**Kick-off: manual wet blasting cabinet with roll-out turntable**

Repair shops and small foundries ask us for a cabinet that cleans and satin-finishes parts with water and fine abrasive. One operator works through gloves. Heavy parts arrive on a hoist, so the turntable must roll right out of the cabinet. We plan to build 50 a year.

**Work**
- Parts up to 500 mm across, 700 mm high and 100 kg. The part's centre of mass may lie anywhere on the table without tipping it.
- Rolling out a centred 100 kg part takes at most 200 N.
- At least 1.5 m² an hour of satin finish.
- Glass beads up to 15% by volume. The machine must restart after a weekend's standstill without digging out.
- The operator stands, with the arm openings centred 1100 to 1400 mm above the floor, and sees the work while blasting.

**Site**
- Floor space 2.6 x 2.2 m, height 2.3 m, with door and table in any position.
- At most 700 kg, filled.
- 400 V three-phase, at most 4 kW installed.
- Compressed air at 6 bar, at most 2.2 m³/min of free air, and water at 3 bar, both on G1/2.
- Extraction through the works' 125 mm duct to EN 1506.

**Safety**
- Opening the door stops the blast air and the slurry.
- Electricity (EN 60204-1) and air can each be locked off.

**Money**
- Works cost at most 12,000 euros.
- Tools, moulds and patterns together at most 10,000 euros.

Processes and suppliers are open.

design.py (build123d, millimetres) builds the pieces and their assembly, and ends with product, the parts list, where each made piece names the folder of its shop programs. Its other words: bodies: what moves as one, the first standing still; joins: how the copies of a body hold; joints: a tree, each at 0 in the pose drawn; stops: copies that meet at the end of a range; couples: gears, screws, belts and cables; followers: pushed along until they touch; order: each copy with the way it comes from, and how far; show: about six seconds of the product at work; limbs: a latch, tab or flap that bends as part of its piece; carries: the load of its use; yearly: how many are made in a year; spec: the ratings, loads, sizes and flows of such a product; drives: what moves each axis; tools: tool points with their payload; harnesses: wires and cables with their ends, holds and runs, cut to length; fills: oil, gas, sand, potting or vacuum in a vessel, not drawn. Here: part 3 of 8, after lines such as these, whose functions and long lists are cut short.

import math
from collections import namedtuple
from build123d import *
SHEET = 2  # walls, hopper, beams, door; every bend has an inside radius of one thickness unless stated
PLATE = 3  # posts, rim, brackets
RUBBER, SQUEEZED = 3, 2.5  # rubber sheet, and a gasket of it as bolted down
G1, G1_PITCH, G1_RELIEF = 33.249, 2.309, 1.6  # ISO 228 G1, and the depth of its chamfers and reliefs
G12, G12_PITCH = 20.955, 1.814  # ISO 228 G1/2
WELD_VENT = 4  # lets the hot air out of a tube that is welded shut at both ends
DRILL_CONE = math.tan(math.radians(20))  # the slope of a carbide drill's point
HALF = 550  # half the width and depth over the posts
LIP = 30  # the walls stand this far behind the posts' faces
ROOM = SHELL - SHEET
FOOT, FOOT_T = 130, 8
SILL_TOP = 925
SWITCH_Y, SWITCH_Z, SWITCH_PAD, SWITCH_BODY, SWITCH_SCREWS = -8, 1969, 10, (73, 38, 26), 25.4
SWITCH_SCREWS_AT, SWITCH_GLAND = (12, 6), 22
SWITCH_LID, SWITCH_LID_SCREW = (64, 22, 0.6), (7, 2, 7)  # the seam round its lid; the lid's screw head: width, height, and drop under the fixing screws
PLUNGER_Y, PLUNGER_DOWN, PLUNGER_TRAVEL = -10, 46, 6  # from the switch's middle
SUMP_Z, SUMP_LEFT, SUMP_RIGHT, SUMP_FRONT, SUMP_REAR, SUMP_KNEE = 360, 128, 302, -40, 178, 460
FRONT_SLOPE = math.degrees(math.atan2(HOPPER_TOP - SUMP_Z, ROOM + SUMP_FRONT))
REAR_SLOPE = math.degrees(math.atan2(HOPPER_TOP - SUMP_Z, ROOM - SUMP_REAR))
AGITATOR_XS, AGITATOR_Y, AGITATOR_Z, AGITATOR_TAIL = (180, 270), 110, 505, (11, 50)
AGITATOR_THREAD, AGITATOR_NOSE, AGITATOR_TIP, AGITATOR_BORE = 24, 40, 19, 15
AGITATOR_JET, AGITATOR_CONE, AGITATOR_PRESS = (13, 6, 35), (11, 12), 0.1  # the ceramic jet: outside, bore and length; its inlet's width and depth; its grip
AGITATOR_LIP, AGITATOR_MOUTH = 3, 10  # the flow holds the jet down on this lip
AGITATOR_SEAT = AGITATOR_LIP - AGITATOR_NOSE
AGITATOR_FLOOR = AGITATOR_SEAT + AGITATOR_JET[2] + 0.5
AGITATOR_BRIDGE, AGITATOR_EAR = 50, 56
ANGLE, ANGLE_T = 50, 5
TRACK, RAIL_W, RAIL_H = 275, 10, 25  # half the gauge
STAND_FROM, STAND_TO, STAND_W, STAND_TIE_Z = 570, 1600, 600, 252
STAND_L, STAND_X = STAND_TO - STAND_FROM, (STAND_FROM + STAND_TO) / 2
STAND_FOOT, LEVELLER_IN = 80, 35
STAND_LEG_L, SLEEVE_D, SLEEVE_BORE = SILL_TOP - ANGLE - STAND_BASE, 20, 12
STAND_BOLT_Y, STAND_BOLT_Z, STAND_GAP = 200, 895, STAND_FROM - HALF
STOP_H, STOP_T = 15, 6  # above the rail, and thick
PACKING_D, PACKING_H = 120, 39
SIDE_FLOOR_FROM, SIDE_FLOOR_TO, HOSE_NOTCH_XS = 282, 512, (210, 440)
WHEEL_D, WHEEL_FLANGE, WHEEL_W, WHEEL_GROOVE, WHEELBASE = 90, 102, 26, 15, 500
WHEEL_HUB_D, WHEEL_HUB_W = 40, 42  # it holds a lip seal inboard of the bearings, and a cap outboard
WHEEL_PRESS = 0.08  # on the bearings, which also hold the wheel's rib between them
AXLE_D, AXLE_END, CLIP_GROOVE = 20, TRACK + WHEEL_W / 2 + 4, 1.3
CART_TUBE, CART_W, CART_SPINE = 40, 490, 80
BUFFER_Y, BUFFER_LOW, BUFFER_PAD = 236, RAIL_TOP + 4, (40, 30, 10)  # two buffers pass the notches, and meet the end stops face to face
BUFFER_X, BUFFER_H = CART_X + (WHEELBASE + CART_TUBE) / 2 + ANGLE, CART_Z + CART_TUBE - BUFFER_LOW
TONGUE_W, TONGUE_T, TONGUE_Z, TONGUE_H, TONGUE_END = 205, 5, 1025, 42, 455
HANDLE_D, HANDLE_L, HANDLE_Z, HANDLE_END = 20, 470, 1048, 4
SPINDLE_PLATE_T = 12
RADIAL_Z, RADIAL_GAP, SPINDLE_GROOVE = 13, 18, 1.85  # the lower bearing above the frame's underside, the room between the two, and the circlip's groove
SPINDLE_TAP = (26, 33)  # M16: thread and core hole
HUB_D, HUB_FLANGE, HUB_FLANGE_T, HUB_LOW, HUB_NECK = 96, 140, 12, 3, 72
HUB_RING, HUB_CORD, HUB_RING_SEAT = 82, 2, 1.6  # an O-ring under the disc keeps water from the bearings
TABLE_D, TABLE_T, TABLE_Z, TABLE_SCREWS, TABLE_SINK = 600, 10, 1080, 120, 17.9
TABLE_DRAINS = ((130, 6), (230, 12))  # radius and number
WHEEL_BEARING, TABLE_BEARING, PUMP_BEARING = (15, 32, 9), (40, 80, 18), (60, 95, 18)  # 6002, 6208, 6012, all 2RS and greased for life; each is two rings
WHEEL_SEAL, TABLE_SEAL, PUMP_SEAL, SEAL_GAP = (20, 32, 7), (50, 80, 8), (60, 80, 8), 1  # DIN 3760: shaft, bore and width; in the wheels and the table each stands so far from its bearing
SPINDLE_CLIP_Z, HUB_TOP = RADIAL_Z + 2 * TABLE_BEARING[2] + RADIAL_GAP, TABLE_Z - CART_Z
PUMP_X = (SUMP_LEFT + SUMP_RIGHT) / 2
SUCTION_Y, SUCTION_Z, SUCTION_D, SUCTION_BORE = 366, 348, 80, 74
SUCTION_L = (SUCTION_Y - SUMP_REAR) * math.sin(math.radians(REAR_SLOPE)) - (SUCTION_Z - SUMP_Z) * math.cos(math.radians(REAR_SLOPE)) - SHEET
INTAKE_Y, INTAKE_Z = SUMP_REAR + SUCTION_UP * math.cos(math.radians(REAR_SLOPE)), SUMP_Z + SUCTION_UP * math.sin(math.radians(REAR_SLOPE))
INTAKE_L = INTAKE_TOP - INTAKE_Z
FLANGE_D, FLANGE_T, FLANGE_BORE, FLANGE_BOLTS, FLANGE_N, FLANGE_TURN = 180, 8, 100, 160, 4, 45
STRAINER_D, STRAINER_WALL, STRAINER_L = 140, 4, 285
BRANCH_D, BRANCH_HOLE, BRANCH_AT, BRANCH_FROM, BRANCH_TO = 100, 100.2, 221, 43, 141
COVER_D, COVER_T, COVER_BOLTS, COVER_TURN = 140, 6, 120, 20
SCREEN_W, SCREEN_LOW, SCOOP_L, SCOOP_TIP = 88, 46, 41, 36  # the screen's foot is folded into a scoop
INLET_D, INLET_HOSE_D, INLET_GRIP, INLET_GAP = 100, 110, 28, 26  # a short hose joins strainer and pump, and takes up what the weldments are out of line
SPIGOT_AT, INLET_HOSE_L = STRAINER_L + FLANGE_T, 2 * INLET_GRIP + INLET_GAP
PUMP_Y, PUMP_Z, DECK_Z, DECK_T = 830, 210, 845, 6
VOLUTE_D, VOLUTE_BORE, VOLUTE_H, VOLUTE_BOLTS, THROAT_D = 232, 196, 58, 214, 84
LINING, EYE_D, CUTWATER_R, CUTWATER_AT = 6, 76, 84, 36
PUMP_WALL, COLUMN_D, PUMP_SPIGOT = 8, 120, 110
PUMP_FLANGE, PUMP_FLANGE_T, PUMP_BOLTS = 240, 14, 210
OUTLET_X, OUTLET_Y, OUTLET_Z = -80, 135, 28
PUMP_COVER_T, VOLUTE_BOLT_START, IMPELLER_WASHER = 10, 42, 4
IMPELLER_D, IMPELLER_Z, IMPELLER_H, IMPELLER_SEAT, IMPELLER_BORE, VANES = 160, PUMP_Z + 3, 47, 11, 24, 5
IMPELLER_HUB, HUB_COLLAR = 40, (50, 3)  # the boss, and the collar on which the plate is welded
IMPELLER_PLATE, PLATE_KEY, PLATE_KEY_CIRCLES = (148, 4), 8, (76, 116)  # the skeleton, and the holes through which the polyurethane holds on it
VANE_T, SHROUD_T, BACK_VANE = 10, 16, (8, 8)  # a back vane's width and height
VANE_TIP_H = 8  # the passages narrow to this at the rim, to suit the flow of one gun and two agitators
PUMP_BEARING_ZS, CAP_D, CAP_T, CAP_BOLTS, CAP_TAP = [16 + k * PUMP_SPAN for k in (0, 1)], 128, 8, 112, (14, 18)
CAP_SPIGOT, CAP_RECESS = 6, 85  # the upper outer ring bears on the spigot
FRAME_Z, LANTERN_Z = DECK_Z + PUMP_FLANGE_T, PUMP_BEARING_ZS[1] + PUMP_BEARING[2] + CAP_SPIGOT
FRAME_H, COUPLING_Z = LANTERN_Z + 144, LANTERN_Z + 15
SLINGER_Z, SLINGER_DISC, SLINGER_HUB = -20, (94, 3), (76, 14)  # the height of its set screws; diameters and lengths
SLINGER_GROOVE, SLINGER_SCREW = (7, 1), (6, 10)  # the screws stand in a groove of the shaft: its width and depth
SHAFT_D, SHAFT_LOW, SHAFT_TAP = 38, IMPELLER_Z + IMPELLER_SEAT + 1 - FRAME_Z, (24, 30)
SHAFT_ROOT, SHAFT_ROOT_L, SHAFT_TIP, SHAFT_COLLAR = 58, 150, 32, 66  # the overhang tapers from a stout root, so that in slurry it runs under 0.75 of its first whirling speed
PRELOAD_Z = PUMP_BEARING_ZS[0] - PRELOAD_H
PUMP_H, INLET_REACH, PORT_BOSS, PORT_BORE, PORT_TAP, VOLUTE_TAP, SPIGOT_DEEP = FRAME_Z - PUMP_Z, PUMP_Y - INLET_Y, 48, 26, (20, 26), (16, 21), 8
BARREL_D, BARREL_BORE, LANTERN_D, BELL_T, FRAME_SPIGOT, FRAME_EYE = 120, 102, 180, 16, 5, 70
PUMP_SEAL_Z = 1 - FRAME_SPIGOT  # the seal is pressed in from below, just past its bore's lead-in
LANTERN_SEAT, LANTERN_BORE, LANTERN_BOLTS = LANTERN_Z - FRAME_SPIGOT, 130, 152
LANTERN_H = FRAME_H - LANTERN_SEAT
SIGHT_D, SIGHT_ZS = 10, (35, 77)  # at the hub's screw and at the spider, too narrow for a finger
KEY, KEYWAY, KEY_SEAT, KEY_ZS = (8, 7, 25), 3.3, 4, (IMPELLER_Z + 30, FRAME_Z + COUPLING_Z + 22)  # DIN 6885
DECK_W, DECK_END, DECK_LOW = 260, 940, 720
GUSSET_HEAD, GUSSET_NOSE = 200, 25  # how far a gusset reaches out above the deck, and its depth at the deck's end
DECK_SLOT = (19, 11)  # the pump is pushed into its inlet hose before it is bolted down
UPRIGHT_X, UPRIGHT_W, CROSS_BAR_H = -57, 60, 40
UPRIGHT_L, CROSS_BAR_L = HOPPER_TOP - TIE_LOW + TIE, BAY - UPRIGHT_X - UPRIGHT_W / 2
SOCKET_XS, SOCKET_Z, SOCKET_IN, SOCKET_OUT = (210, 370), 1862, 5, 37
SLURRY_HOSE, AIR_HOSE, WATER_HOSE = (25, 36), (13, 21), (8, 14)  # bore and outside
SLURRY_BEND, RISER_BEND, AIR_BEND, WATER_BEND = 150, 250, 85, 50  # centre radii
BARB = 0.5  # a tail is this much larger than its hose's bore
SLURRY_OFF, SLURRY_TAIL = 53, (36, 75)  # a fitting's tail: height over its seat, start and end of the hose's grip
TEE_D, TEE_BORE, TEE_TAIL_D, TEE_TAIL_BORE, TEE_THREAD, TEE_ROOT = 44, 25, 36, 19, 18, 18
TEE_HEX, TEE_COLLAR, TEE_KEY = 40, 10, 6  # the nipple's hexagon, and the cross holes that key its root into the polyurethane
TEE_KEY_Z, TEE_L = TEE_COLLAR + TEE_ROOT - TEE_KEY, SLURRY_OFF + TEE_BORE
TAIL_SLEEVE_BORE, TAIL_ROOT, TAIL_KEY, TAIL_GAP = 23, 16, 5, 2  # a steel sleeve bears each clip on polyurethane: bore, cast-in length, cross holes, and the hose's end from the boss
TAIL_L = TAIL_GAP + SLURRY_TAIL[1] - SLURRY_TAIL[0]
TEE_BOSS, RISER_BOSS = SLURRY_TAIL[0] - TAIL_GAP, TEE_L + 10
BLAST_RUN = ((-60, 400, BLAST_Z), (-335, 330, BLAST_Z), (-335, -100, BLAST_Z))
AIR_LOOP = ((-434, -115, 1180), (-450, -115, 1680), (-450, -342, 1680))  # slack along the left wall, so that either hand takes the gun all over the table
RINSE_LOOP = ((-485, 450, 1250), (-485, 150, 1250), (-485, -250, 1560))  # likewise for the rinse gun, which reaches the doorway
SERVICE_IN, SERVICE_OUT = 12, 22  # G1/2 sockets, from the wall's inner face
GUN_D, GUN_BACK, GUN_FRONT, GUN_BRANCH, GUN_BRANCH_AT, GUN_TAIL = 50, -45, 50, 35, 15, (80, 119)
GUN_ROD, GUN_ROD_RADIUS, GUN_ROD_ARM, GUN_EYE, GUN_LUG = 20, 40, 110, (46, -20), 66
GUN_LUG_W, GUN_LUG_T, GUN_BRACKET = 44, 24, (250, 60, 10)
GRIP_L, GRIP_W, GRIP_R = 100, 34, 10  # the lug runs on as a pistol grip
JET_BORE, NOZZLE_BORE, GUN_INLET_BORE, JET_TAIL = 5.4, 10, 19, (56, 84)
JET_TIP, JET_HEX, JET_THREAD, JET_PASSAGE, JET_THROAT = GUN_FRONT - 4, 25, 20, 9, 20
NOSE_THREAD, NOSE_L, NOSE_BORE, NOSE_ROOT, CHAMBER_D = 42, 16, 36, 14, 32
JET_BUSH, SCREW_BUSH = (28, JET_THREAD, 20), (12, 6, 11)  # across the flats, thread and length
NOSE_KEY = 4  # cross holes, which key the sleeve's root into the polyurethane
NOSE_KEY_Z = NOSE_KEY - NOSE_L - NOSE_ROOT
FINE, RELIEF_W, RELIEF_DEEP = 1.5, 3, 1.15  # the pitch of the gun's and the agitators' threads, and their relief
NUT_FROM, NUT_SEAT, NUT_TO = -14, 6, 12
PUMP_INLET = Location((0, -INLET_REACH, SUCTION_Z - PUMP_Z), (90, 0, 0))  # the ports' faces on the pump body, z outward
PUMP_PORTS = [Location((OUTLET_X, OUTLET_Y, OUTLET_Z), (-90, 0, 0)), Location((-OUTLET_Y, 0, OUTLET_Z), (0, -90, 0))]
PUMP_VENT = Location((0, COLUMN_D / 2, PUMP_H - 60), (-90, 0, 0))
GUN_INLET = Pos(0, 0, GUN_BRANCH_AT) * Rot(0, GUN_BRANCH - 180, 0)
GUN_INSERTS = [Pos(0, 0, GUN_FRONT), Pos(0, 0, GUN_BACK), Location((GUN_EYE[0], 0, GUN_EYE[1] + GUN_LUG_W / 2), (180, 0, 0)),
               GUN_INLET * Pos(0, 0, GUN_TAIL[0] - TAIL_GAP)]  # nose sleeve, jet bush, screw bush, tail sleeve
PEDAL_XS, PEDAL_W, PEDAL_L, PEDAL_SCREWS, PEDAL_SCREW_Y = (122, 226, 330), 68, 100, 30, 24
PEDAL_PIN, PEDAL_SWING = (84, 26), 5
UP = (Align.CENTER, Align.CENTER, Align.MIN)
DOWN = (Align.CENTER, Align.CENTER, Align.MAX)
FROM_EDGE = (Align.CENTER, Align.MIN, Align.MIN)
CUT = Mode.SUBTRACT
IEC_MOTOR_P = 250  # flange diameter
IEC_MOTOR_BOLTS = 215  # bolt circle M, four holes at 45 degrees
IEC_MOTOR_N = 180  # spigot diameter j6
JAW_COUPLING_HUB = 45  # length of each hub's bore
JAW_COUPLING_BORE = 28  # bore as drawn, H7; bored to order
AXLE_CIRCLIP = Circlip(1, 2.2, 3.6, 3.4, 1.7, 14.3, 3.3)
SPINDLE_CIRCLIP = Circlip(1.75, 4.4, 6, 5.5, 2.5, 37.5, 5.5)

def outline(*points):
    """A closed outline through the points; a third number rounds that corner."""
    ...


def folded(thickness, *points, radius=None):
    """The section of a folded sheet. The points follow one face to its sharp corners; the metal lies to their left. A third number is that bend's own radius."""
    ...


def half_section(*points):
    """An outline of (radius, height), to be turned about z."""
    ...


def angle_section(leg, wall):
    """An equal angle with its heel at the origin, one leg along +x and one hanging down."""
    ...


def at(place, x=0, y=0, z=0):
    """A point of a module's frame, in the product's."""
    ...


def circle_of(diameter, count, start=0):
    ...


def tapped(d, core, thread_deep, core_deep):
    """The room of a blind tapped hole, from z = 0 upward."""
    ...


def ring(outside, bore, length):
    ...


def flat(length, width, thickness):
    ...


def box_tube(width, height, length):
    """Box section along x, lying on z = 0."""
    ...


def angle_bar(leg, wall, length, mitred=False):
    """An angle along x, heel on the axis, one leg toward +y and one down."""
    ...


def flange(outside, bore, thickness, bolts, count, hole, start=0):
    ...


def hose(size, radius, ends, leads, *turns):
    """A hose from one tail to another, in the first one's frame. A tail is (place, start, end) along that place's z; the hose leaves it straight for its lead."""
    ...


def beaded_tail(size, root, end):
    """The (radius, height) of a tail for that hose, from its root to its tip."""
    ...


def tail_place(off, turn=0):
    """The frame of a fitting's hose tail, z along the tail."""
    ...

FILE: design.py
def make_door_switch():
    (length, height, depth), (lid_l, lid_h, seam), (head_d, head_h, drop) = SWITCH_BODY, SWITCH_LID, SWITCH_LID_SCREW
    with BuildPart() as part:
        Box(length, height, depth, align=UP)
        fillet(part.edges().filter_by(Axis.Z), 3)
        with Locations((0, 5 - height / 2, 0)):
            Box(length + 2, 10, depth + 1, align=UP)  # head
        with Locations(Location((0, height / 2 - 4, depth / 2 + 2), (0, 90, 0))):
            Cylinder(9, length - 8)  # the terminal cover's back
        with Locations(Location((PLUNGER_Y, -height / 2, depth / 2), (90, 0, 0))):
            Cylinder(7, 12, align=UP)
            Cylinder(4.05, 24, mode=CUT)
        with Locations(Location((length / 2, 8, depth / 2), (0, 90, 0))):
            Cylinder(9, SWITCH_GLAND, align=UP)  # cable gland
        with BuildSketch(Plane.XY.offset(depth)):
            with Locations((0, SWITCH_SCREWS_AT[1] - 1)):
                RectangleRounded(lid_l + 2 * seam, lid_h + 2 * seam, 2 + seam)
                RectangleRounded(lid_l, lid_h, 2, mode=CUT)
        extrude(amount=-seam, mode=CUT)
        with Locations((SWITCH_SCREWS_AT[0], SWITCH_SCREWS_AT[1] - drop, depth + head_h)):
            Cylinder(head_d / 2, head_h, align=DOWN)
            Box(head_d, 1, head_h, mode=CUT)
        with Locations(SWITCH_SCREWS_AT):
            with GridLocations(SWITCH_SCREWS, 0, 2, 1):
                Hole(2.15)
    return part.part


def make_switch_plunger():
    """Its origin is the roller's centre."""
    with BuildPart() as part:
        Cylinder(4, 32, rotation=(-90, 0, 0), align=UP)
        Cylinder(6, 9, rotation=(0, 90, 0))
    return part.part


# Pedals: the origin is the middle of the front edge's underside


def make_pedal_base():
    with BuildPart() as part:
        extrude(Plane.YZ * outline((4, 0), (PEDAL_L - 4, 0), (PEDAL_L - 4, 32), (70, 32), (4, 15)), PEDAL_W / 2 - 2.5, both=True)
        with Locations(Location((0, *PEDAL_PIN), (0, 90, 0))):
            Cylinder(2, PEDAL_W + 2)
        with Locations(Location((0, PEDAL_L - 4, 9), (-90, 0, 0))):
            Cylinder(5, 10, align=UP)  # cable sleeve
        with Locations((0, PEDAL_SCREW_Y)):
            with GridLocations(PEDAL_SCREWS, 0, 2, 1):
                Cylinder(2, 10, align=UP, mode=CUT)
    return part.part


def make_pedal_treadle():
    with BuildPart() as part:
        extrude(Plane.YZ * outline((0, 13), (PEDAL_L, 19), (PEDAL_L, 40), (PEDAL_L - 8, 48), (0, 27)), PEDAL_W / 2, both=True)
        fillet(part.edges().filter_by(Axis.Z), 4)
        extrude(Plane.YZ * outline((2, 0), (PEDAL_L - 2, 0), (PEDAL_L - 2, 39), (PEDAL_L - 9, 45), (2, 25)), PEDAL_W / 2 - 2, both=True, mode=CUT)
        with Locations(Location((0, 72, 43.4), (13, 0, 0))):
            Box(46, 28, 2)  # raised field
        with Locations(Location((0, *PEDAL_PIN), (0, 90, 0))):
            Cylinder(2.1, PEDAL_W + 2, mode=CUT)
    return part.part


# Loading stand


def make_stand_leg():
    with BuildPart() as part:
        extrude(Rot(0, 0, 90) * angle_section(ANGLE, ANGLE_T), STAND_LEG_L)
    return part.part


def make_stand_side():
    return angle_bar(ANGLE, ANGLE_T, STAND_L, mitred=True)


def make_stand_outer_end():
    return angle_bar(ANGLE, ANGLE_T, STAND_W, mitred=True)


def make_stand_inner_end():
    with BuildPart() as part:
        add(angle_bar(ANGLE, ANGLE_T, STAND_W, mitred=True))
        with BuildSketch(Plane.XZ):
            with Locations(*[(side * STAND_BOLT_Y, STAND_BOLT_Z - SILL_TOP) for side in (-1, 1)]):
                Circle(5.5)
        extrude(amount=-ANGLE_T, mode=CUT)
    return part.part


def make_long_tie():
    return angle_bar(ANGLE, ANGLE_T, STAND_L - 2 * ANGLE_T, mitred=True)


def make_short_tie():
    return angle_bar(ANGLE, ANGLE_T, STAND_W - 2 * ANGLE_T, mitred=True)


def make_stand_rail():
    return flat(STAND_TO - STOP_T - HALF, RAIL_W, RAIL_H)


def make_end_stop():
    return flat(STOP_T, ANGLE, RAIL_H + STOP_H)


def make_stand_foot():
    with BuildPart() as part:
        with BuildSketch():
            RectangleRounded(STAND_FOOT, STAND_FOOT, 3)
            Circle(6, mode=CUT)  # M12
        extrude(amount=FOOT_T)
    return part.part


def make_stand_sleeve():
    return ring(SLEEVE_D, SLEEVE_BORE, STAND_GAP)


def make_packing():
    with BuildPart() as part:
        Cylinder(PACKING_D / 2, PACKING_H, align=UP)
        chamfer(part.edges().filter_by(GeomType.CIRCLE), 5)
    return part.part


# Cart and turntable


def make_cart_cross_tube():
    with BuildPart() as part:
        add(box_tube(CART_TUBE, CART_TUBE, CART_W))
        with Locations(Location((0, CART_TUBE / 2, CART_TUBE / 2), (-90, 0, 0))):
            with GridLocations(2 * CART_SPINE, 0, 2, 1):
                Hole(WELD_VENT / 2, SHEET)  # the long tubes vent into this one, and take in no slurry
    return part.part


def make_cart_long_tube():
    return box_tube(CART_TUBE, CART_TUBE, WHEELBASE - CART_TUBE)


def make_axle():
    seat, groove = WHEEL_BEARING[0] / 2, AXLE_CIRCLIP.groove / 2
    inner, outer = TRACK - WHEEL_W / 2, TRACK + WHEEL_W / 2
    end = [(AXLE_D / 2, inner - SEAL_GAP), (AXLE_D / 2 - 0.6, inner), (seat, inner), (seat, outer), (groove, outer), (groove, outer + CLIP_GROOVE), (seat, outer + CLIP_GROOVE),
           (seat, AXLE_END - 0.5), (seat - 0.5, AXLE_END), (0, AXLE_END)]
    with BuildPart() as part:
        revolve(half_section(*[(r, -z) for r, z in end[::-1]], *end), Axis.Z)
    return part.part


def turned_wheel(*rim):
    """A wheel with a bearing seat at each side of its rib. rim: the (radius, height) from the tread to one face."""
    seat, side, hub = (WHEEL_BEARING[1] - WHEEL_PRESS) / 2, WHEEL_W / 2, WHEEL_HUB_W / 2
    half = [*rim, (WHEEL_HUB_D / 2, side), (WHEEL_HUB_D / 2, hub), (seat + 0.5, hub), (seat, hub - 1), (seat, side - WHEEL_BEARING[2]), (14, side - WHEEL_BEARING[2])]
    with BuildPart() as part:
        revolve(half_section(*half, *[(r, -z) for r, z in half[::-1]]), Axis.Z)
    return part.part


def make_cart_wheel():
    """Its flanges guide the cart on the front rail."""
    side, tip = WHEEL_W / 2, WHEEL_FLANGE / 2
    return turned_wheel((WHEEL_D / 2, WHEEL_GROOVE / 2 - 1), (tip, WHEEL_GROOVE / 2 + 1), (tip, side - 1), (tip - 1, side))


def make_plain_wheel():
    """It floats on the rear rail, and takes up what the welded gauge is out."""
    return turned_wheel((WHEEL_D / 2, WHEEL_W / 2 - 1), (WHEEL_D / 2 - 1, WHEEL_W / 2))


def make_cart_buffer():
    with BuildPart() as part:
        extrude(Rot(0, 0, 90) * angle_section(ANGLE, ANGLE_T), BUFFER_H)
    return part.part


def make_buffer_pad():
    return flat(*BUFFER_PAD)


def make_spindle_plate():
    with BuildPart() as part:
        with BuildSketch():
            RectangleRounded(120, 2 * CART_SPINE + 20, 5)
            Circle(8.75, mode=CUT)
        extrude(amount=SPINDLE_PLATE_T)
    return part.part


def make_cart_tongue():
    reach = TONGUE_END - (WHEELBASE + CART_TUBE) / 2
    with BuildPart() as part:
        extrude(Plane.XZ * folded(TONGUE_T, (0, 0), (reach, 0), (reach, TONGUE_H), radius=6.5), TONGUE_W / 2, both=True)
    return part.part


def make_cart_handle():
    with BuildPart() as part:
        Cylinder(HANDLE_D / 2, HANDLE_L)
        fillet(part.edges().filter_by(GeomType.CIRCLE), HANDLE_END)
    return part.part


def make_table_spindle():
    """Stands still on the cart: seal track, two bearings and their circlip."""
    track, seat, groove, clip = TABLE_SEAL[0] / 2, TABLE_BEARING[0] / 2, SPINDLE_CIRCLIP.groove / 2, SPINDLE_CLIP_Z
    with BuildPart() as part:
        revolve(half_section((0, 0), (track, 0), (track, RADIAL_Z - 1.5), (track - 0.5, RADIAL_Z), (seat, RADIAL_Z), (seat, clip), (groove, clip), (groove, clip + SPINDLE_GROOVE),
                             (seat, clip + SPINDLE_GROOVE), (seat, clip + 5.5), (seat - 0.5, clip + 6), (0, clip + 6)), Axis.Z)
        add(tapped(16, 14, *SPINDLE_TAP), mode=CUT)
    return part.part


def make_table_hub():
    """A cup that is open downward, so that slurry runs off it. Its rib stands on the lower bearing. Heights count from the spindle's foot."""
    under, seat, rib = HUB_TOP - HUB_FLANGE_T, TABLE_BEARING[1] / 2 - 0.01, RADIAL_Z + TABLE_BEARING[2]
    recess, mouth = HUB_RING / 2 + HUB_CORD, HUB_TOP - HUB_RING_SEAT
    with BuildPart() as part:
        revolve(half_section((seat + 0.3, HUB_LOW), (HUB_D / 2 - 1, HUB_LOW), (HUB_D / 2, HUB_LOW + 1), (HUB_D / 2, under), (HUB_FLANGE / 2, under), (HUB_FLANGE / 2, HUB_TOP),
                             (recess, HUB_TOP), (recess, mouth), (seat + 0.5, mouth), (seat, mouth - 1.5), (seat, rib + RADIAL_GAP), (HUB_NECK / 2, rib + RADIAL_GAP),
                             (HUB_NECK / 2, rib), (seat, rib), (seat, HUB_LOW + 1)), Axis.Z)
        with Locations((0, 0, HUB_TOP)):
            with PolarLocations(TABLE_SCREWS / 2, 4):
                Hole(4, HUB_FLANGE_T)  # M8
    return part.part


def make_hub_ring():
    with BuildPart() as part:
        Torus((HUB_RING + HUB_CORD) / 2, HUB_CORD / 2)
    return part.part


def make_table_spacer():
    return ring(TABLE_SEAL[0], TABLE_BEARING[0] + 0.2, RADIAL_GAP)


def table_disc(diameter):
    with BuildSketch() as disc:
        Circle(diameter / 2)
        for radius, count in TABLE_DRAINS:
            with PolarLocations(radius, count):
                Circle(10, mode=CUT)
    return disc.sketch


def make_turntable():
    with BuildPart() as part:
        extrude(table_disc(TABLE_D), TABLE_T)
        with Locations((0, 0, TABLE_T)):
            with PolarLocations(TABLE_SCREWS / 2, 4):
                CounterSinkHole(4.5, TABLE_SINK / 2, counter_sink_angle=90)
    return part.part


def make_table_mat():
    with BuildPart() as part:
        extrude(table_disc(TABLE_D - 4), RUBBER)
        with PolarLocations(TABLE_SCREWS / 2, 4):
            Hole(10)
    return part.part


# Suction line and strainer


def make_intake_pipe():
    """It stands upright over the suction hole, mitred to the hopper's rear wall. Its origin is the middle of that hole."""
    with BuildPart() as part:
        with BuildSketch(Plane.XY.offset(INTAKE_L)):
            Circle(SUCTION_D / 2)
            Circle(SUCTION_D / 2 - SHEET, mode=CUT)
        extrude(amount=-INTAKE_L - SUCTION_D)
        split(bisect_by=Plane(Rot(REAR_SLOPE, 0, 0)), keep=Keep.TOP)
    return part.part


def make_suction_pipe():
    """Square to the hopper's rear wall, and mitred to its flange."""
    with BuildPart() as part:
        add(ring(SUCTION_D, SUCTION_BORE, SUCTION_L + SUCTION_D))
        split(bisect_by=Plane(Location((0, 0, SUCTION_L), (90 - REAR_SLOPE, 0, 0))), keep=Keep.BOTTOM)
    return part.part


def make_suction_flange():
    return flange(FLANGE_D, SUCTION_BORE, FLANGE_T, FLANGE_BOLTS, FLANGE_N, 9, FLANGE_TURN)


def make_flange_gasket():
    return flange(FLANGE_D, FLANGE_BORE, RUBBER, FLANGE_BOLTS, FLANGE_N, 9, FLANGE_TURN)


def make_strainer_flange():
    return flange(FLANGE_D, FLANGE_BORE, FLANGE_T, FLANGE_BOLTS, FLANGE_N, 8, FLANGE_TURN)  # tapped M8


def make_strainer_end():
    return ring(STRAINER_D, INLET_D - 2 * STRAINER_WALL, FLANGE_T)


def make_strainer_spigot():
    return ring(INLET_D, INLET_D - 2 * STRAINER_WALL, INLET_GRIP)


def make_inlet_hose():
    return ring(INLET_HOSE_D, INLET_D - BARB, INLET_HOSE_L)


def make_strainer_body():
    with BuildPart() as part:
        add(ring(STRAINER_D, STRAINER_D - 2 * STRAINER_WALL, STRAINER_L))
        with Locations(Location((0, 0, BRANCH_AT), (90, 0, 0))):
            Cylinder(BRANCH_HOLE / 2, STRAINER_D, align=UP, mode=CUT)
    return part.part


def make_strainer_branch():
    return ring(BRANCH_D, BRANCH_D - 2 * STRAINER_WALL, BRANCH_TO - BRANCH_FROM)


def make_branch_flange():
    return flange(COVER_D, BRANCH_D - 2 * STRAINER_WALL, FLANGE_T, COVER_BOLTS, 4, 8, COVER_TURN)  # tapped M8


def make_cover_gasket():
    return flange(COVER_D, BRANCH_D - 2 * STRAINER_WALL, RUBBER, COVER_BOLTS, 4, 9, COVER_TURN)


def make_strainer_cover():
    return flange(COVER_D, 0, COVER_T, COVER_BOLTS, 4, 9, COVER_TURN)

def make_strainer_seat():
    """Closes the bore round the screen, which the flow presses against it."""
    with BuildPart() as part:
        with BuildSketch():
            Circle(STRAINER_D / 2 - STRAINER_WALL - 0.05)
            with Locations((0, -50)):
                SlotCenterToCenter(100, 78, rotation=90, mode=CUT)
            with Locations((0, 1 - BRANCH_FROM)):
                Rectangle(STRAINER_D, STRAINER_D, align=(Align.CENTER, Align.MAX), mode=CUT)
        extrude(amount=PLATE)
    return part.part


def make_strainer_screen():
    """Hangs from the cover, and lifts its catch out on its scoop. Its slots are narrower than the gun's and the agitators' bores."""
    side, top = SCREEN_W / 2, BRANCH_TO + FLANGE_T + SQUEEZED
    with BuildPart() as part:
        extrude(Plane.YZ * folded(SHEET, (-SCREEN_LOW, SCOOP_L), (-SCREEN_LOW, 0), (top, 0)), side, both=True)
        for hand in (-1, 1):
            extrude(Plane.XZ * outline((hand * side, 6 * SHEET), (hand * side, SCOOP_L), (hand * SCOOP_TIP / 2, SCOOP_L)), SCREEN_LOW, mode=CUT)
        with BuildSketch():
            with Locations((0, 30)):
                with GridLocations(7, 44, 11, 3):
                    SlotOverall(40, 4, rotation=90)
        extrude(amount=SHEET, mode=CUT)
    return part.part


# Pump


def make_pump_upright():
    return box_tube(UPRIGHT_W, LIP, UPRIGHT_L)


def make_pump_cross_bar():
    with BuildPart() as part:
        add(box_tube(LIP, CROSS_BAR_H, CROSS_BAR_L))
        Hole(WELD_VENT / 2, SHEET)
    return part.part


def make_pump_deck():
    """Its origin is on the pump's axis, in the top face. The pump slides into the slot from behind."""
    with BuildPart() as part:
        with BuildSketch():
            with Locations((0, HALF - PUMP_Y)):
                Rectangle(DECK_W, DECK_END - HALF, align=(Align.CENTER, Align.MIN))
            with Locations((OUTLET_X, OUTLET_Y + SLURRY_OFF)):  # the riser hose snaps into this claw
                Circle(SLURRY_HOSE[1] / 2 + 10)
                with Locations((-8, 0)):
                    Rectangle(30, OUTLET_Y, align=(Align.CENTER, Align.MAX))
                Circle(SLURRY_HOSE[1] / 2 + 0.2, mode=CUT)
                Rectangle(40, 30, align=(Align.MIN, Align.CENTER), mode=CUT)
            with Locations((0, 120)):
                SlotCenterToCenter(240, COLUMN_D + 4, rotation=90, mode=CUT)
            with PolarLocations(PUMP_BOLTS / 2, 4, 45, rotate=False):
                SlotOverall(*DECK_SLOT, rotation=90, mode=CUT)
        extrude(amount=-DECK_T)
    return part.part


def make_deck_gusset():
    """A cheek at the deck's side, from the cross bar up to the sill. Its origin lies level with the deck's top."""
    reach, low, high = DECK_END - HALF, DECK_LOW - DECK_Z, SILL_TOP - 2 * SHEET - DECK_Z
    with BuildPart() as part:
        extrude(outline((0, high), (LIP, high), (GUSSET_HEAD, DECK_T), (reach, DECK_T), (reach, -GUSSET_NOSE), (LIP, low), (0, low)), DECK_T)
    return part.part


def pump_casting(stock=0):
    """Casing and standpipe in one, with so much stock on the faces that are machined."""
    column, casing, roof, under = COLUMN_D / 2, VOLUTE_D / 2, VOLUTE_H + PUMP_WALL + 2, PUMP_H - PUMP_FLANGE_T - stock
    with BuildPart() as part:
        revolve(half_section((0, -stock), (casing, -stock), (casing, roof, 6), (column, roof, 8), (column, under - 14, 10), (column + 1, under - 10), (column + 1, under),
                             (PUMP_FLANGE / 2, under), (PUMP_FLANGE / 2, PUMP_H + stock), (0, PUMP_H + stock)), Axis.Z)
        with Locations(PUMP_INLET):
            Cylinder(INLET_D / 2, INLET_REACH, align=DOWN)
        with Locations(*[port * Pos(0, 0, stock) for port in PUMP_PORTS]):
            Cylinder(PORT_BOSS / 2, OUTLET_Y + stock, align=DOWN)
        with Locations(PUMP_INLET):
            Cylinder(SUCTION_D / 2, INLET_REACH, align=DOWN, mode=CUT)
        revolve(half_section((0, -stock), (VOLUTE_BORE / 2 - stock, -stock), (VOLUTE_BORE / 2 - stock, VOLUTE_H - stock), (THROAT_D / 2, VOLUTE_H - stock), (THROAT_D / 2, roof, 8),
                             (column - PUMP_WALL, roof + 12, 8), (column - PUMP_WALL, PUMP_H + stock), (0, PUMP_H + stock)), Axis.Z, mode=CUT)
    return part.part


def make_pump_body():
    """Slurry enters the standpipe, and falls into the impeller's eye from above. A ceramic-filled epoxy coats the iron where it is wetted."""
    with BuildPart() as part:
        add(pump_casting())
        with Locations(*[port * FLIP for port in PUMP_PORTS]):
            Cylinder(PORT_BORE / 2, OUTLET_Y, align=UP, mode=CUT)
        add([port * FLIP * tapped(G1, G1 - G1_PITCH, *PORT_TAP) for port in PUMP_PORTS], mode=CUT)
        add(placed(tapped(8, 6.8, *VOLUTE_TAP), circle_of(VOLUTE_BOLTS, 6, VOLUTE_BOLT_START)), mode=CUT)
        with Locations((0, 0, PUMP_H)):
            Hole(PUMP_SPIGOT / 2, SPIGOT_DEEP)
            with PolarLocations(PUMP_BOLTS / 2, 4, 45):
                Hole(5.5, PUMP_FLANGE_T)
        with Locations(PUMP_VENT):
            Hole(4, 2 * PUMP_WALL)
    return part.part


def make_volute_lining():
    """Polyurethane, cast into the casing. Its spiral widens from the cutwater, the way the impeller turns, and runs out into the outlet."""
    height, widest = VOLUTE_H - LINING, PORT_BORE / 2 - OUTLET_X
    halfway = (CUTWATER_R + widest) / 2
    with BuildPart() as part:
        add(ring(VOLUTE_BORE, EYE_D, VOLUTE_H))
        with BuildSketch():
            with BuildLine():
                CenterArc(((halfway - CUTWATER_R) / 2, 0), (halfway + CUTWATER_R) / 2, 0, 180)
                CenterArc(((halfway - widest) / 2, 0), (halfway + widest) / 2, 180, 180)
                Line((-widest, 0), (-CUTWATER_R, 0))
            make_face()
            add(outline((0, 0), (-widest, 0), at(Rot(0, 0, -CUTWATER_AT), -CUTWATER_R)[:2]))  # throat
        extrude(amount=height, mode=CUT)
        with Locations(*[port * FLIP for port in PUMP_PORTS]):
            Cylinder(PORT_BORE / 2 - 1, OUTLET_Y - 1, align=UP, mode=CUT)
    return part.part


def make_pump_gasket():
    """A whole disc, which also keeps the abrasive off the cover."""
    return flange(VOLUTE_D, 0, RUBBER, VOLUTE_BOLTS, 6, 9, VOLUTE_BOLT_START)


def make_pump_cover():
    return flange(VOLUTE_D, 0, PUMP_COVER_T, VOLUTE_BOLTS, 6, 9, VOLUTE_BOLT_START)


def make_impeller_hub():
    """Its heights count from the edges of the impeller's back vanes."""
    with BuildPart() as part:
        with Locations((0, 0, IMPELLER_SEAT)):
            Cylinder(IMPELLER_HUB / 2, IMPELLER_H - IMPELLER_SEAT, align=UP)
            Cylinder(HUB_COLLAR[0] / 2, HUB_COLLAR[1], align=UP)
        with Locations((0, 0, IMPELLER_H)):
            CounterSinkHole(IMPELLER_BORE / 2, IMPELLER_BORE / 2 + 0.8, counter_sink_angle=90)
        Box(KEY[0], IMPELLER_BORE / 2 + KEYWAY, IMPELLER_H, align=FROM_EDGE, mode=CUT)
    return part.part


def make_impeller_plate():
    """Welded round the hub; it carries the shroud nearly to the rim."""
    with BuildPart() as part:
        add(ring(IMPELLER_PLATE[0], IMPELLER_HUB + 0.3, IMPELLER_PLATE[1]))
        for circle in PLATE_KEY_CIRCLES:
            with PolarLocations(circle / 2, 2 * VANES):
                Hole(PLATE_KEY / 2)
    return part.part


def make_impeller():
    """Polyurethane of 90 Shore A, cast round hub and plate: half open, with backswept vanes. It turns clockwise, seen from above.

    The back vanes spin the slurry under the shroud, and so take most of the thrust off it.
    """
    boss, rim, back, face = IMPELLER_HUB / 2, IMPELLER_D / 2, BACK_VANE[1], BACK_VANE[1] + SHROUD_T
    with BuildPart() as part:
        with BuildSketch(Plane.XY.offset(back)):
            with PolarLocations(0, VANES):
                SlotArc(Edge.make_three_point_arc((38, 0), (53, 22), (56, 48)), VANE_T)
        extrude(amount=IMPELLER_H - back)
        with BuildSketch():
            with PolarLocations(0, VANES):
                SlotOverall(IMPELLER_D - 1, BACK_VANE[0])
            Circle(boss + VANE_T)
        extrude(amount=back)
        revolve(half_section((0, back), (rim, back), (rim, IMPELLER_H - VANE_TIP_H), (boss + VANE_T, face), (boss + 4, face + 6), (boss + 4, IMPELLER_H), (0, IMPELLER_H)), Axis.Z)
        Hole(boss)
        add([make_impeller_hub(), PLATE_SEAT * make_impeller_plate()], mode=CUT)
        with Locations(PLATE_SEAT):
            Cylinder(HUB_COLLAR[0] / 2, IMPELLER_PLATE[1], align=UP, mode=CUT)  # the weld shuts the gap round the hub
    return part.part


def make_slinger():
    """Throws splash off the shaft under the seal. Its origin lies between its two set screws."""
    bore, hub, half, (disc, thick) = SHAFT_ROOT / 2, SLINGER_HUB[0] / 2, SLINGER_HUB[1] / 2, SLINGER_DISC
    with BuildPart() as part:
        revolve(half_section((bore, -half), (hub, -half), (hub, half), (disc / 2, half), (disc / 2, half + thick), (bore + 1, half + thick), (bore, half + thick - 1)), Axis.Z)
        with Locations(SLINGER_SCREWS[0]):
            Hole(SLINGER_SCREW[0] / 2)  # M6, through both walls
    return part.part


def make_impeller_washer():
    return ring(36, 10.5, IMPELLER_WASHER)


def make_pump_shaft():
    """Its origin lies in the plane of the bearing frame's foot."""
    hub, top, body, (lower, upper) = IMPELLER_Z + IMPELLER_H - FRAME_Z, COUPLING_Z + JAW_COUPLING_HUB, SHAFT_D / 2, PUMP_BEARING_ZS
    nose, root, seat, stub, width = IMPELLER_BORE / 2 - 0.01, SHAFT_ROOT / 2 - 0.03, PUMP_BEARING[0] / 2 + 0.005, JAW_COUPLING_BORE / 2, PUMP_BEARING[2]
    with BuildPart() as part:
        revolve(half_section((0, SHAFT_LOW), (nose - 1, SHAFT_LOW), (nose, SHAFT_LOW + 1), (nose, hub), (SHAFT_TIP / 2, hub), (root, -SHAFT_ROOT_L), (root, PUMP_SEAL_Z - 4), (seat, PUMP_SEAL_Z),
                             (seat, lower + width), (SHAFT_COLLAR / 2, lower + width), (SHAFT_COLLAR / 2, upper), (seat, upper), (seat, upper + width), (body, upper + width + 3), (body, COUPLING_Z),
                             (stub, COUPLING_Z), (stub, top - 1), (stub - 1, top), (0, top)), Axis.Z)
        add(Pos(0, 0, SLINGER_Z - SLINGER_GROOVE[0] / 2) * ring(SHAFT_COLLAR, SHAFT_ROOT - 2 * SLINGER_GROOVE[1], SLINGER_GROOVE[0]), mode=CUT)
        add(Pos(0, 0, SHAFT_LOW) * tapped(10, 8.5, *SHAFT_TAP), mode=CUT)
        add(placed(make_key(), [Pos(0, 0, -FRAME_Z) * place for place in KEYS]), mode=CUT)
    return part.part


def make_key():
    with BuildPart() as part:
        with BuildSketch():
            SlotOverall(KEY[2], KEY[0], rotation=90)
        extrude(amount=KEY[1])
    return part.part


def waist(radius, low, high):
    """The outside of a casting between two faced flanges."""
    return [(radius + 8, low), (radius + 8, low + 6), (radius, low + 14, 8), (radius, high - 14, 8), (radius + 8, high - 6), (radius + 8, high)]


def barrel_room(stock=0):
    """The bore between the bearings' seats, which stays as cast, from below. It slopes down to each seat, which has so much stock."""
    seat, room = PUMP_BEARING[1] / 2 - stock, BARREL_BORE / 2
    low, high, slope = PUMP_BEARING_ZS[0] + PUMP_BEARING[2] + 12, PUMP_BEARING_ZS[1] - 12, 2 * (room - seat)
    return [(seat, low - slope), (room, low, 8), (room, high, 8), (seat, high + slope)]


def make_bearing_frame():
    """The barrel that carries both bearings and the seal, with a spigot at each end."""
    bore, seal, foot, head = PUMP_BEARING[1] / 2, PUMP_SEAL[1] / 2, PUMP_SPIGOT / 2 - 0.03, LANTERN_BORE / 2 - 0.03
    under, web = LANTERN_SEAT - PUMP_FLANGE_T, PUMP_SEAL_Z + PUMP_SEAL[2]
    with BuildPart() as part:
        revolve(half_section((seal + 0.3, -FRAME_SPIGOT), (foot - 1, -FRAME_SPIGOT), (foot, 1 - FRAME_SPIGOT), (foot, 0), (PUMP_FLANGE / 2, 0), (PUMP_FLANGE / 2, PUMP_FLANGE_T),
                             *waist(BARREL_D / 2, PUMP_FLANGE_T, under), (LANTERN_D / 2, under), (LANTERN_D / 2, LANTERN_SEAT), (head, LANTERN_SEAT), (head, LANTERN_Z - 1),
                             (head - 1, LANTERN_Z), (bore + 1, LANTERN_Z), (bore, LANTERN_Z - 2), *barrel_room()[::-1], (bore, PRELOAD_Z),
                             (FRAME_EYE / 2, PRELOAD_Z), (FRAME_EYE / 2, web), (seal, web), (seal, PUMP_SEAL_Z)), Axis.Z)
        with Locations((0, 0, PUMP_FLANGE_T)):
            with PolarLocations(PUMP_BOLTS / 2, 4, 45):
                Hole(5.5, PUMP_FLANGE_T)
        with Locations((0, 0, LANTERN_SEAT)):
            with PolarLocations(LANTERN_BOLTS / 2, 4):
                Hole(4.5, PUMP_FLANGE_T)
        add([Pos(0, 0, LANTERN_Z) * place * FLIP * tapped(6, 5, *CAP_TAP) for place in circle_of(CAP_BOLTS, 4, 45)], mode=CUT)
    return part.part


def lantern_room():
    """The inside of the lantern, which stays as cast."""
    return [(LANTERN_BORE / 2, PUMP_FLANGE_T), (LANTERN_D / 2 - PUMP_WALL, PUMP_FLANGE_T + 0.5, 3)]


def make_lantern():
    """It encloses the coupling. Its top is an IEC 100 B5 bell."""
    under, recess = LANTERN_H - BELL_T, LANTERN_H - FRAME_SPIGOT
    with BuildPart() as part:
        revolve(half_section((LANTERN_BORE / 2, 0), (LANTERN_D / 2, 0), *waist(LANTERN_D / 2, 0, under)[3:], (IEC_MOTOR_P / 2, under), (IEC_MOTOR_P / 2, LANTERN_H),
                             (IEC_MOTOR_N / 2, LANTERN_H), (IEC_MOTOR_N / 2, recess), (LANTERN_D / 2 - PUMP_WALL, recess), *lantern_room()[::-1]), Axis.Z)
        with PolarLocations(LANTERN_BOLTS / 2, 4):
            Hole(4, 2 * PUMP_FLANGE_T)  # M8
        with Locations((0, 0, LANTERN_H)):
            with PolarLocations(IEC_MOTOR_BOLTS / 2, 4, 45):
                Hole(6, BELL_T)  # M12
        with Locations(*[Location((0, 0, z), (0, 90, 0)) for z in SIGHT_ZS]):
            Hole(SIGHT_D / 2)
    return part.part


def make_bearing_cap():
    spigot = PUMP_BEARING[1] / 2 - 0.05
    with BuildPart() as part:
        revolve(half_section((SHAFT_D / 2 + 0.5, 0), (CAP_RECESS / 2, 0), (CAP_RECESS / 2, -CAP_SPIGOT), (spigot - 0.5, -CAP_SPIGOT), (spigot, 0.5 - CAP_SPIGOT), (spigot, 0),
                             (CAP_D / 2, 0), (CAP_D / 2, CAP_T), (SHAFT_D / 2 + 0.5, CAP_T)), Axis.Z)
        with PolarLocations(CAP_BOLTS / 2, 4, 45):
            Hole(3.3)
    return part.part


# Slurry line, agitators and gun


def make_slurry_socket():
    """Welded into the rear wall, with G1 from both ends."""
    with BuildPart() as part:
        revolve(half_section((G1 / 2, SOCKET_IN), (45, SOCKET_IN), (45, 0), (24, 0), (24, -SOCKET_OUT), (G1 / 2, -SOCKET_OUT)), Axis.Z)
    return part.part


def make_service_socket():
    """Welded into the left wall, with G1/2 from both ends."""
    with BuildPart() as part:
        revolve(half_section((G12 / 2, SERVICE_IN), (17, SERVICE_IN), (17, 0), (15, 0), (15, -SERVICE_OUT), (G12 / 2, -SERVICE_OUT)), Axis.Z)
    return part.part


def cross_holes(height):
    """Two places on the axis, from which holes are drilled square to it and to each other."""
    return [tail_place(height, turn) for turn in (0, 90)]


def make_tee_nipple():
    """G1 below z = 0, and a hexagon for the spanner; its cross-drilled root is cast into the tee."""
    crest, root, top = G1 / 2, G1 / 2 - G1_RELIEF, TEE_COLLAR + TEE_ROOT
    with BuildPart() as part:
        revolve(half_section((0, -TEE_THREAD), (root, -TEE_THREAD), (crest, crest - root - TEE_THREAD), (crest, -RELIEF_W), (root, -RELIEF_W), (root, 0), (crest, 0), (crest, top), (0, top)), Axis.Z)
        with BuildSketch():
            RegularPolygon(TEE_HEX / 2, 6, major_radius=False)
        extrude(amount=TEE_COLLAR)
        Hole(TEE_BORE / 2)
        with Locations(*cross_holes(TEE_KEY_Z)):
            Hole(TEE_KEY / 2)
    return part.part


def make_tail_sleeve():
    """A beaded hose tail. Its cross-drilled root, below z = 0, is cast into a boss, and the polyurethane runs on through it as a lining."""
    *shank, _ = beaded_tail(SLURRY_HOSE, -TAIL_ROOT, TAIL_L)
    with BuildPart() as part:
        revolve(half_section((TAIL_SLEEVE_BORE / 2, -TAIL_ROOT), *shank, ((SLURRY_HOSE[0] - BARB) / 2, TAIL_L), (TAIL_SLEEVE_BORE / 2, TAIL_L)), Axis.Z)
        with Locations(*cross_holes(-TAIL_ROOT / 2)):
            Hole(TAIL_KEY / 2)
    return part.part


def tail_boss(length):
    """The polyurethane round a tail sleeve's root and inside it, in the sleeve's frame, not yet bored."""
    with BuildPart() as part:
        revolve(half_section((0, -length), (TEE_TAIL_D / 2, -length), (TEE_TAIL_D / 2, 0, 2), (TAIL_SLEEVE_BORE / 2, 0), (TAIL_SLEEVE_BORE / 2, TAIL_L), (0, TAIL_L)), Axis.Z)
    return part.part


def tee_body(sleeves):
    """Polyurethane on a nipple, with a hose tail in each of the sleeves."""
    with BuildPart() as part:
        revolve(half_section((0, TEE_COLLAR), (TEE_D / 2, TEE_COLLAR), (TEE_D / 2, TEE_L, 6), (0, TEE_L)), Axis.Z)
        add(placed(tail_boss(TEE_BOSS), sleeves))
        Cylinder(TEE_BORE / 2, SLURRY_OFF + TEE_TAIL_D / 2 - 2, align=UP, mode=CUT)
        with Locations(*[sleeve * Pos(0, 0, TAIL_L) for sleeve in sleeves]):
            Cylinder(TEE_TAIL_BORE / 2, TEE_BOSS + TAIL_L, align=DOWN, mode=CUT)
        add([make_tee_nipple(), *placed(make_tail_sleeve(), sleeves)], mode=CUT)
    return part.part


def make_slurry_tee():
    """Divides the flow between gun and agitator. The pocket beyond its tails fills with slurry, and takes the wear."""
    return tee_body(SLURRY_TEE_SLEEVES)


def make_riser_tee():
    """The riser enters it in line; its side tail feeds the second agitator."""
    return tee_body(RISER_TEE_SLEEVES)


def make_agitator_bracket():
    """A bridge from the hopper's front to the intake pipe. Its origin lies between the two agitators."""
    rise, apart = AGITATOR_Z - ANGLE_T - SUMP_Z, AGITATOR_XS[1] - AGITATOR_XS[0]
    front = SUMP_FRONT - rise / math.tan(math.radians(FRONT_SLOPE))
    with BuildPart() as part:
        with BuildSketch():
            SlotCenterToCenter(apart, AGITATOR_EAR)
            with Locations((0, (front + INTAKE_Y) / 2 - AGITATOR_Y)):
                Rectangle(AGITATOR_BRIDGE, INTAKE_Y - front)
            with Locations((PUMP_X - sum(AGITATOR_XS) / 2, INTAKE_Y - AGITATOR_Y)):
                Circle(SUCTION_D / 2 + 0.1, mode=CUT)
            with GridLocations(apart, 0, 2, 1):
                Circle(AGITATOR_THREAD / 2 + 0.25, mode=CUT)
        extrude(amount=-ANGLE_T)
    return part.part


def make_agitator():
    """It holds a ceramic jet, which stirs up the sump. A worn jet is pushed out through the tail."""
    seat, bore, mouth, crest, (start, end) = (AGITATOR_JET[0] - AGITATOR_PRESS) / 2, AGITATOR_BORE / 2, AGITATOR_MOUTH / 2, AGITATOR_THREAD / 2, AGITATOR_TAIL
    with BuildPart() as part:
        revolve(half_section((mouth, -AGITATOR_NOSE), (AGITATOR_TIP / 2, -AGITATOR_NOSE), (crest - 1.5, -14), (crest, -12), (crest, 0), (19, 0), (19, start - 1),
                             *beaded_tail(SLURRY_HOSE, start - 1, end), (bore, end), (bore, AGITATOR_FLOOR), (seat, AGITATOR_FLOOR - (bore - seat) * DRILL_CONE),
                             (seat, AGITATOR_SEAT), (mouth, AGITATOR_SEAT)), Axis.Z)
        add(Pos(0, 0, -2) * ring(AGITATOR_THREAD, AGITATOR_THREAD - 2 * RELIEF_DEEP, 2), mode=CUT)
    return part.part


def make_agitator_jet():
    (outside, bore, length), (inlet, deep) = AGITATOR_JET, AGITATOR_CONE
    with BuildPart() as part:
        revolve(half_section((bore / 2, 0), (outside / 2 - 0.5, 0), (outside / 2, 1.5), (outside / 2, length), (inlet / 2, length), (bore / 2, length - deep)), Axis.Z)
    return part.part


def insert_bush(flats, bore, length):
    """A threaded insert. Its hexagon keeps it from turning in the polyurethane, and its groove from pulling out."""
    with BuildPart() as part:
        with BuildSketch():
            RegularPolygon(flats / 2, 6, major_radius=False)
            Circle(bore / 2, mode=CUT)
        extrude(amount=length)
        add(Pos(0, 0, (length - RELIEF_W) / 2) * ring(2 * flats, flats - 2, RELIEF_W), mode=CUT)
    return part.part


def make_jet_bush():
    return insert_bush(*JET_BUSH)


def make_screw_bush():
    return insert_bush(*SCREW_BUSH)


def make_nose_sleeve():
    """Carries the nut's thread; its grooved and cross-drilled root is cast into the body. Its origin lies in the nozzle's seat."""
    crest, root = NOSE_THREAD / 2, NOSE_THREAD / 2 - RELIEF_DEEP
    with BuildPart() as part:
        revolve(half_section((NOSE_BORE / 2, 0), (crest - 1, 0), (crest, -1), (crest, -NOSE_L), (root, -NOSE_L), (root, -NOSE_L - 2 * RELIEF_W), (crest, -NOSE_L - 2 * RELIEF_W),
                             (crest, -NOSE_L - NOSE_ROOT), (NOSE_BORE / 2, -NOSE_L - NOSE_ROOT)), Axis.Z)
        with Locations(*cross_holes(NOSE_KEY_Z)):
            Hole(NOSE_KEY / 2)
    return part.part


def gun_inserts():
    return [place * insert for place, insert in zip(GUN_INSERTS, (make_nose_sleeve(), make_jet_bush(), make_screw_bush(), make_tail_sleeve()))]


def gun_casting():
    """The air jet crosses the slurry chamber in line with the nozzle."""
    with BuildPart() as part:
        revolve(half_section((0, GUN_BACK), (GUN_D / 2, GUN_BACK, 3), (GUN_D / 2, GUN_FRONT - NOSE_L), (NOSE_BORE / 2, GUN_FRONT - NOSE_L), (NOSE_BORE / 2, GUN_FRONT), (0, GUN_FRONT)), Axis.Z)
        add(GUN_INSERTS[3] * tail_boss(GUN_TAIL[0] - TAIL_GAP))
        with BuildSketch(Plane.XZ):
            with Locations((0, GUN_EYE[1])):
                RectangleRounded(GUN_LUG, GUN_LUG_W, 4, align=(Align.MIN, Align.CENTER))
            with Locations(GUN_EYE):
                Circle(GUN_ROD / 2 + 0.15, mode=CUT)
        extrude(amount=GUN_LUG_T / 2, both=True)
        with BuildSketch(Plane.YZ.offset(GUN_LUG)):
            with Locations((0, GUN_EYE[1])):
                RectangleRounded(GUN_LUG_T, GRIP_W, GRIP_R)
        extrude(amount=GRIP_L)
        fillet(part.edges().group_by(Axis.X)[-1], GRIP_R / 2)
        with Locations((0, 0, GUN_FRONT)):
            Hole(CHAMBER_D / 2, GUN_FRONT - GUN_BACK - JET_BUSH[2] - 3)
            Hole(JET_THREAD / 2 + 0.25, GUN_FRONT - GUN_BACK)
        with Locations(GUN_INSERTS[2]):
            Cylinder(3.25, GUN_LUG_W / 2, align=UP, mode=CUT)
        add(gun_inserts(), mode=CUT)
    return part.part


def make_gun_body():
    with BuildPart() as part:
        add(gun_casting())
        with Locations(GUN_INLET):
            Cylinder(GUN_INLET_BORE / 2, GUN_TAIL[1], align=UP, mode=CUT)
    return part.part


def make_air_jet():
    crest, end, throat = JET_THREAD / 2, GUN_BACK + JET_BUSH[2], JET_TIP - JET_THROAT
    tail = [(r, -z) for r, z in beaded_tail(AIR_HOSE, -GUN_BACK, JET_TAIL[1])[::-1]]
    with BuildPart() as part:
        revolve(half_section((0, -JET_TAIL[1]), *tail, (crest - RELIEF_DEEP, GUN_BACK), (crest - RELIEF_DEEP, GUN_BACK + RELIEF_W),
                             (crest, GUN_BACK + RELIEF_W), (crest, end), (8, end + 2), (8, JET_TIP - 16), (4.5, JET_TIP), (0, JET_TIP)), Axis.Z)
        with BuildSketch(Plane.XY.offset(GUN_BACK)):
            RegularPolygon(JET_HEX / 2, 6, major_radius=False)
        extrude(amount=GUN_BACK + JET_TAIL[0] - 1, dir=(0, 0, -1))
        revolve(half_section((0, -JET_TAIL[1]), (JET_PASSAGE / 2, -JET_TAIL[1]), (JET_PASSAGE / 2, throat), (JET_BORE / 2, throat + 1.1), (JET_BORE / 2, JET_TIP), (0, JET_TIP)), Axis.Z, mode=CUT)
    return part.part


def make_blast_nozzle():
    with BuildPart() as part:
        revolve(half_section((10, 0), (19, 0), (19, 6), (12, 6), (12, 60), (NOZZLE_BORE / 2, 60), (NOZZLE_BORE / 2, 16)), Axis.Z)
    return part.part


def make_nozzle_nut():
    crest = NOSE_THREAD / 2
    with BuildPart() as part:
        revolve(half_section((crest, NUT_FROM), (GUN_D / 2, NUT_FROM), (GUN_D / 2, NUT_TO - 4), (GUN_D / 2 - 4, NUT_TO), (12.5, NUT_TO), (12.5, NUT_SEAT),
                             (crest + 0.25, NUT_SEAT), (crest + 0.25, NUT_SEAT - RELIEF_W), (crest, NUT_SEAT - RELIEF_W)), Axis.Z)
    return part.part


def make_gun_bracket():
    """It reaches out from the corner of front frame and left wall, which the post stiffens."""
    return flat(*GUN_BRACKET)


def make_gun_rod():
    """Welded square to its bracket, and bent level into the gun's lug."""
    with BuildPart() as part:
        with BuildLine() as path:
            FilletPolyline(*GUN_ROD_PATH, radius=GUN_ROD_RADIUS)
        with BuildSketch(Plane.XZ):
            Circle(GUN_ROD / 2)
        sweep(path=path.wire())
    return part.part


def make_thumb_screw():
    """DIN 653 M6 x 20; its origin is the tip."""
    with BuildPart() as part:
        revolve(half_section((0, 0), (2.4, 0), (3, 0.6), (3, 20), (12, 20), (12, 25), (0, 25)), Axis.Z)
    return part.part


def make_riser_hose():
    return hose(SLURRY_HOSE, RISER_BEND, RISER_ENDS, (700, 330))


def make_link_hose():
    return hose(SLURRY_HOSE, SLURRY_BEND, LINK_ENDS, (287, 130), (515, ROOM + SOCKET_OUT + SLURRY_OFF, 1500))


def make_blast_hose():
    return hose(SLURRY_HOSE, SLURRY_BEND, BLAST_ENDS, (40, 250), *BLAST_RUN)


def make_left_agitator_hose():
    return hose(SLURRY_HOSE, SLURRY_BEND, LEFT_AGITATOR_ENDS, (935, 105))


def make_right_agitator_hose():
    return hose(SLURRY_HOSE, SLURRY_BEND, RIGHT_AGITATOR_ENDS, (60, 105), (350, 450, 1500), (355, 450, 1270), (HOSE_NOTCH_XS[1], 450, 1060), (HOSE_NOTCH_XS[1], 450, 850))


# Air and water


def make_air_hose():
    return hose(AIR_HOSE, AIR_BEND, AIR_ENDS, (570, 80), *AIR_LOOP)


def make_rinse_hose():
    return hose(WATER_HOSE, AIR_BEND, RINSE_ENDS, (45, 200), *RINSE_LOOP)
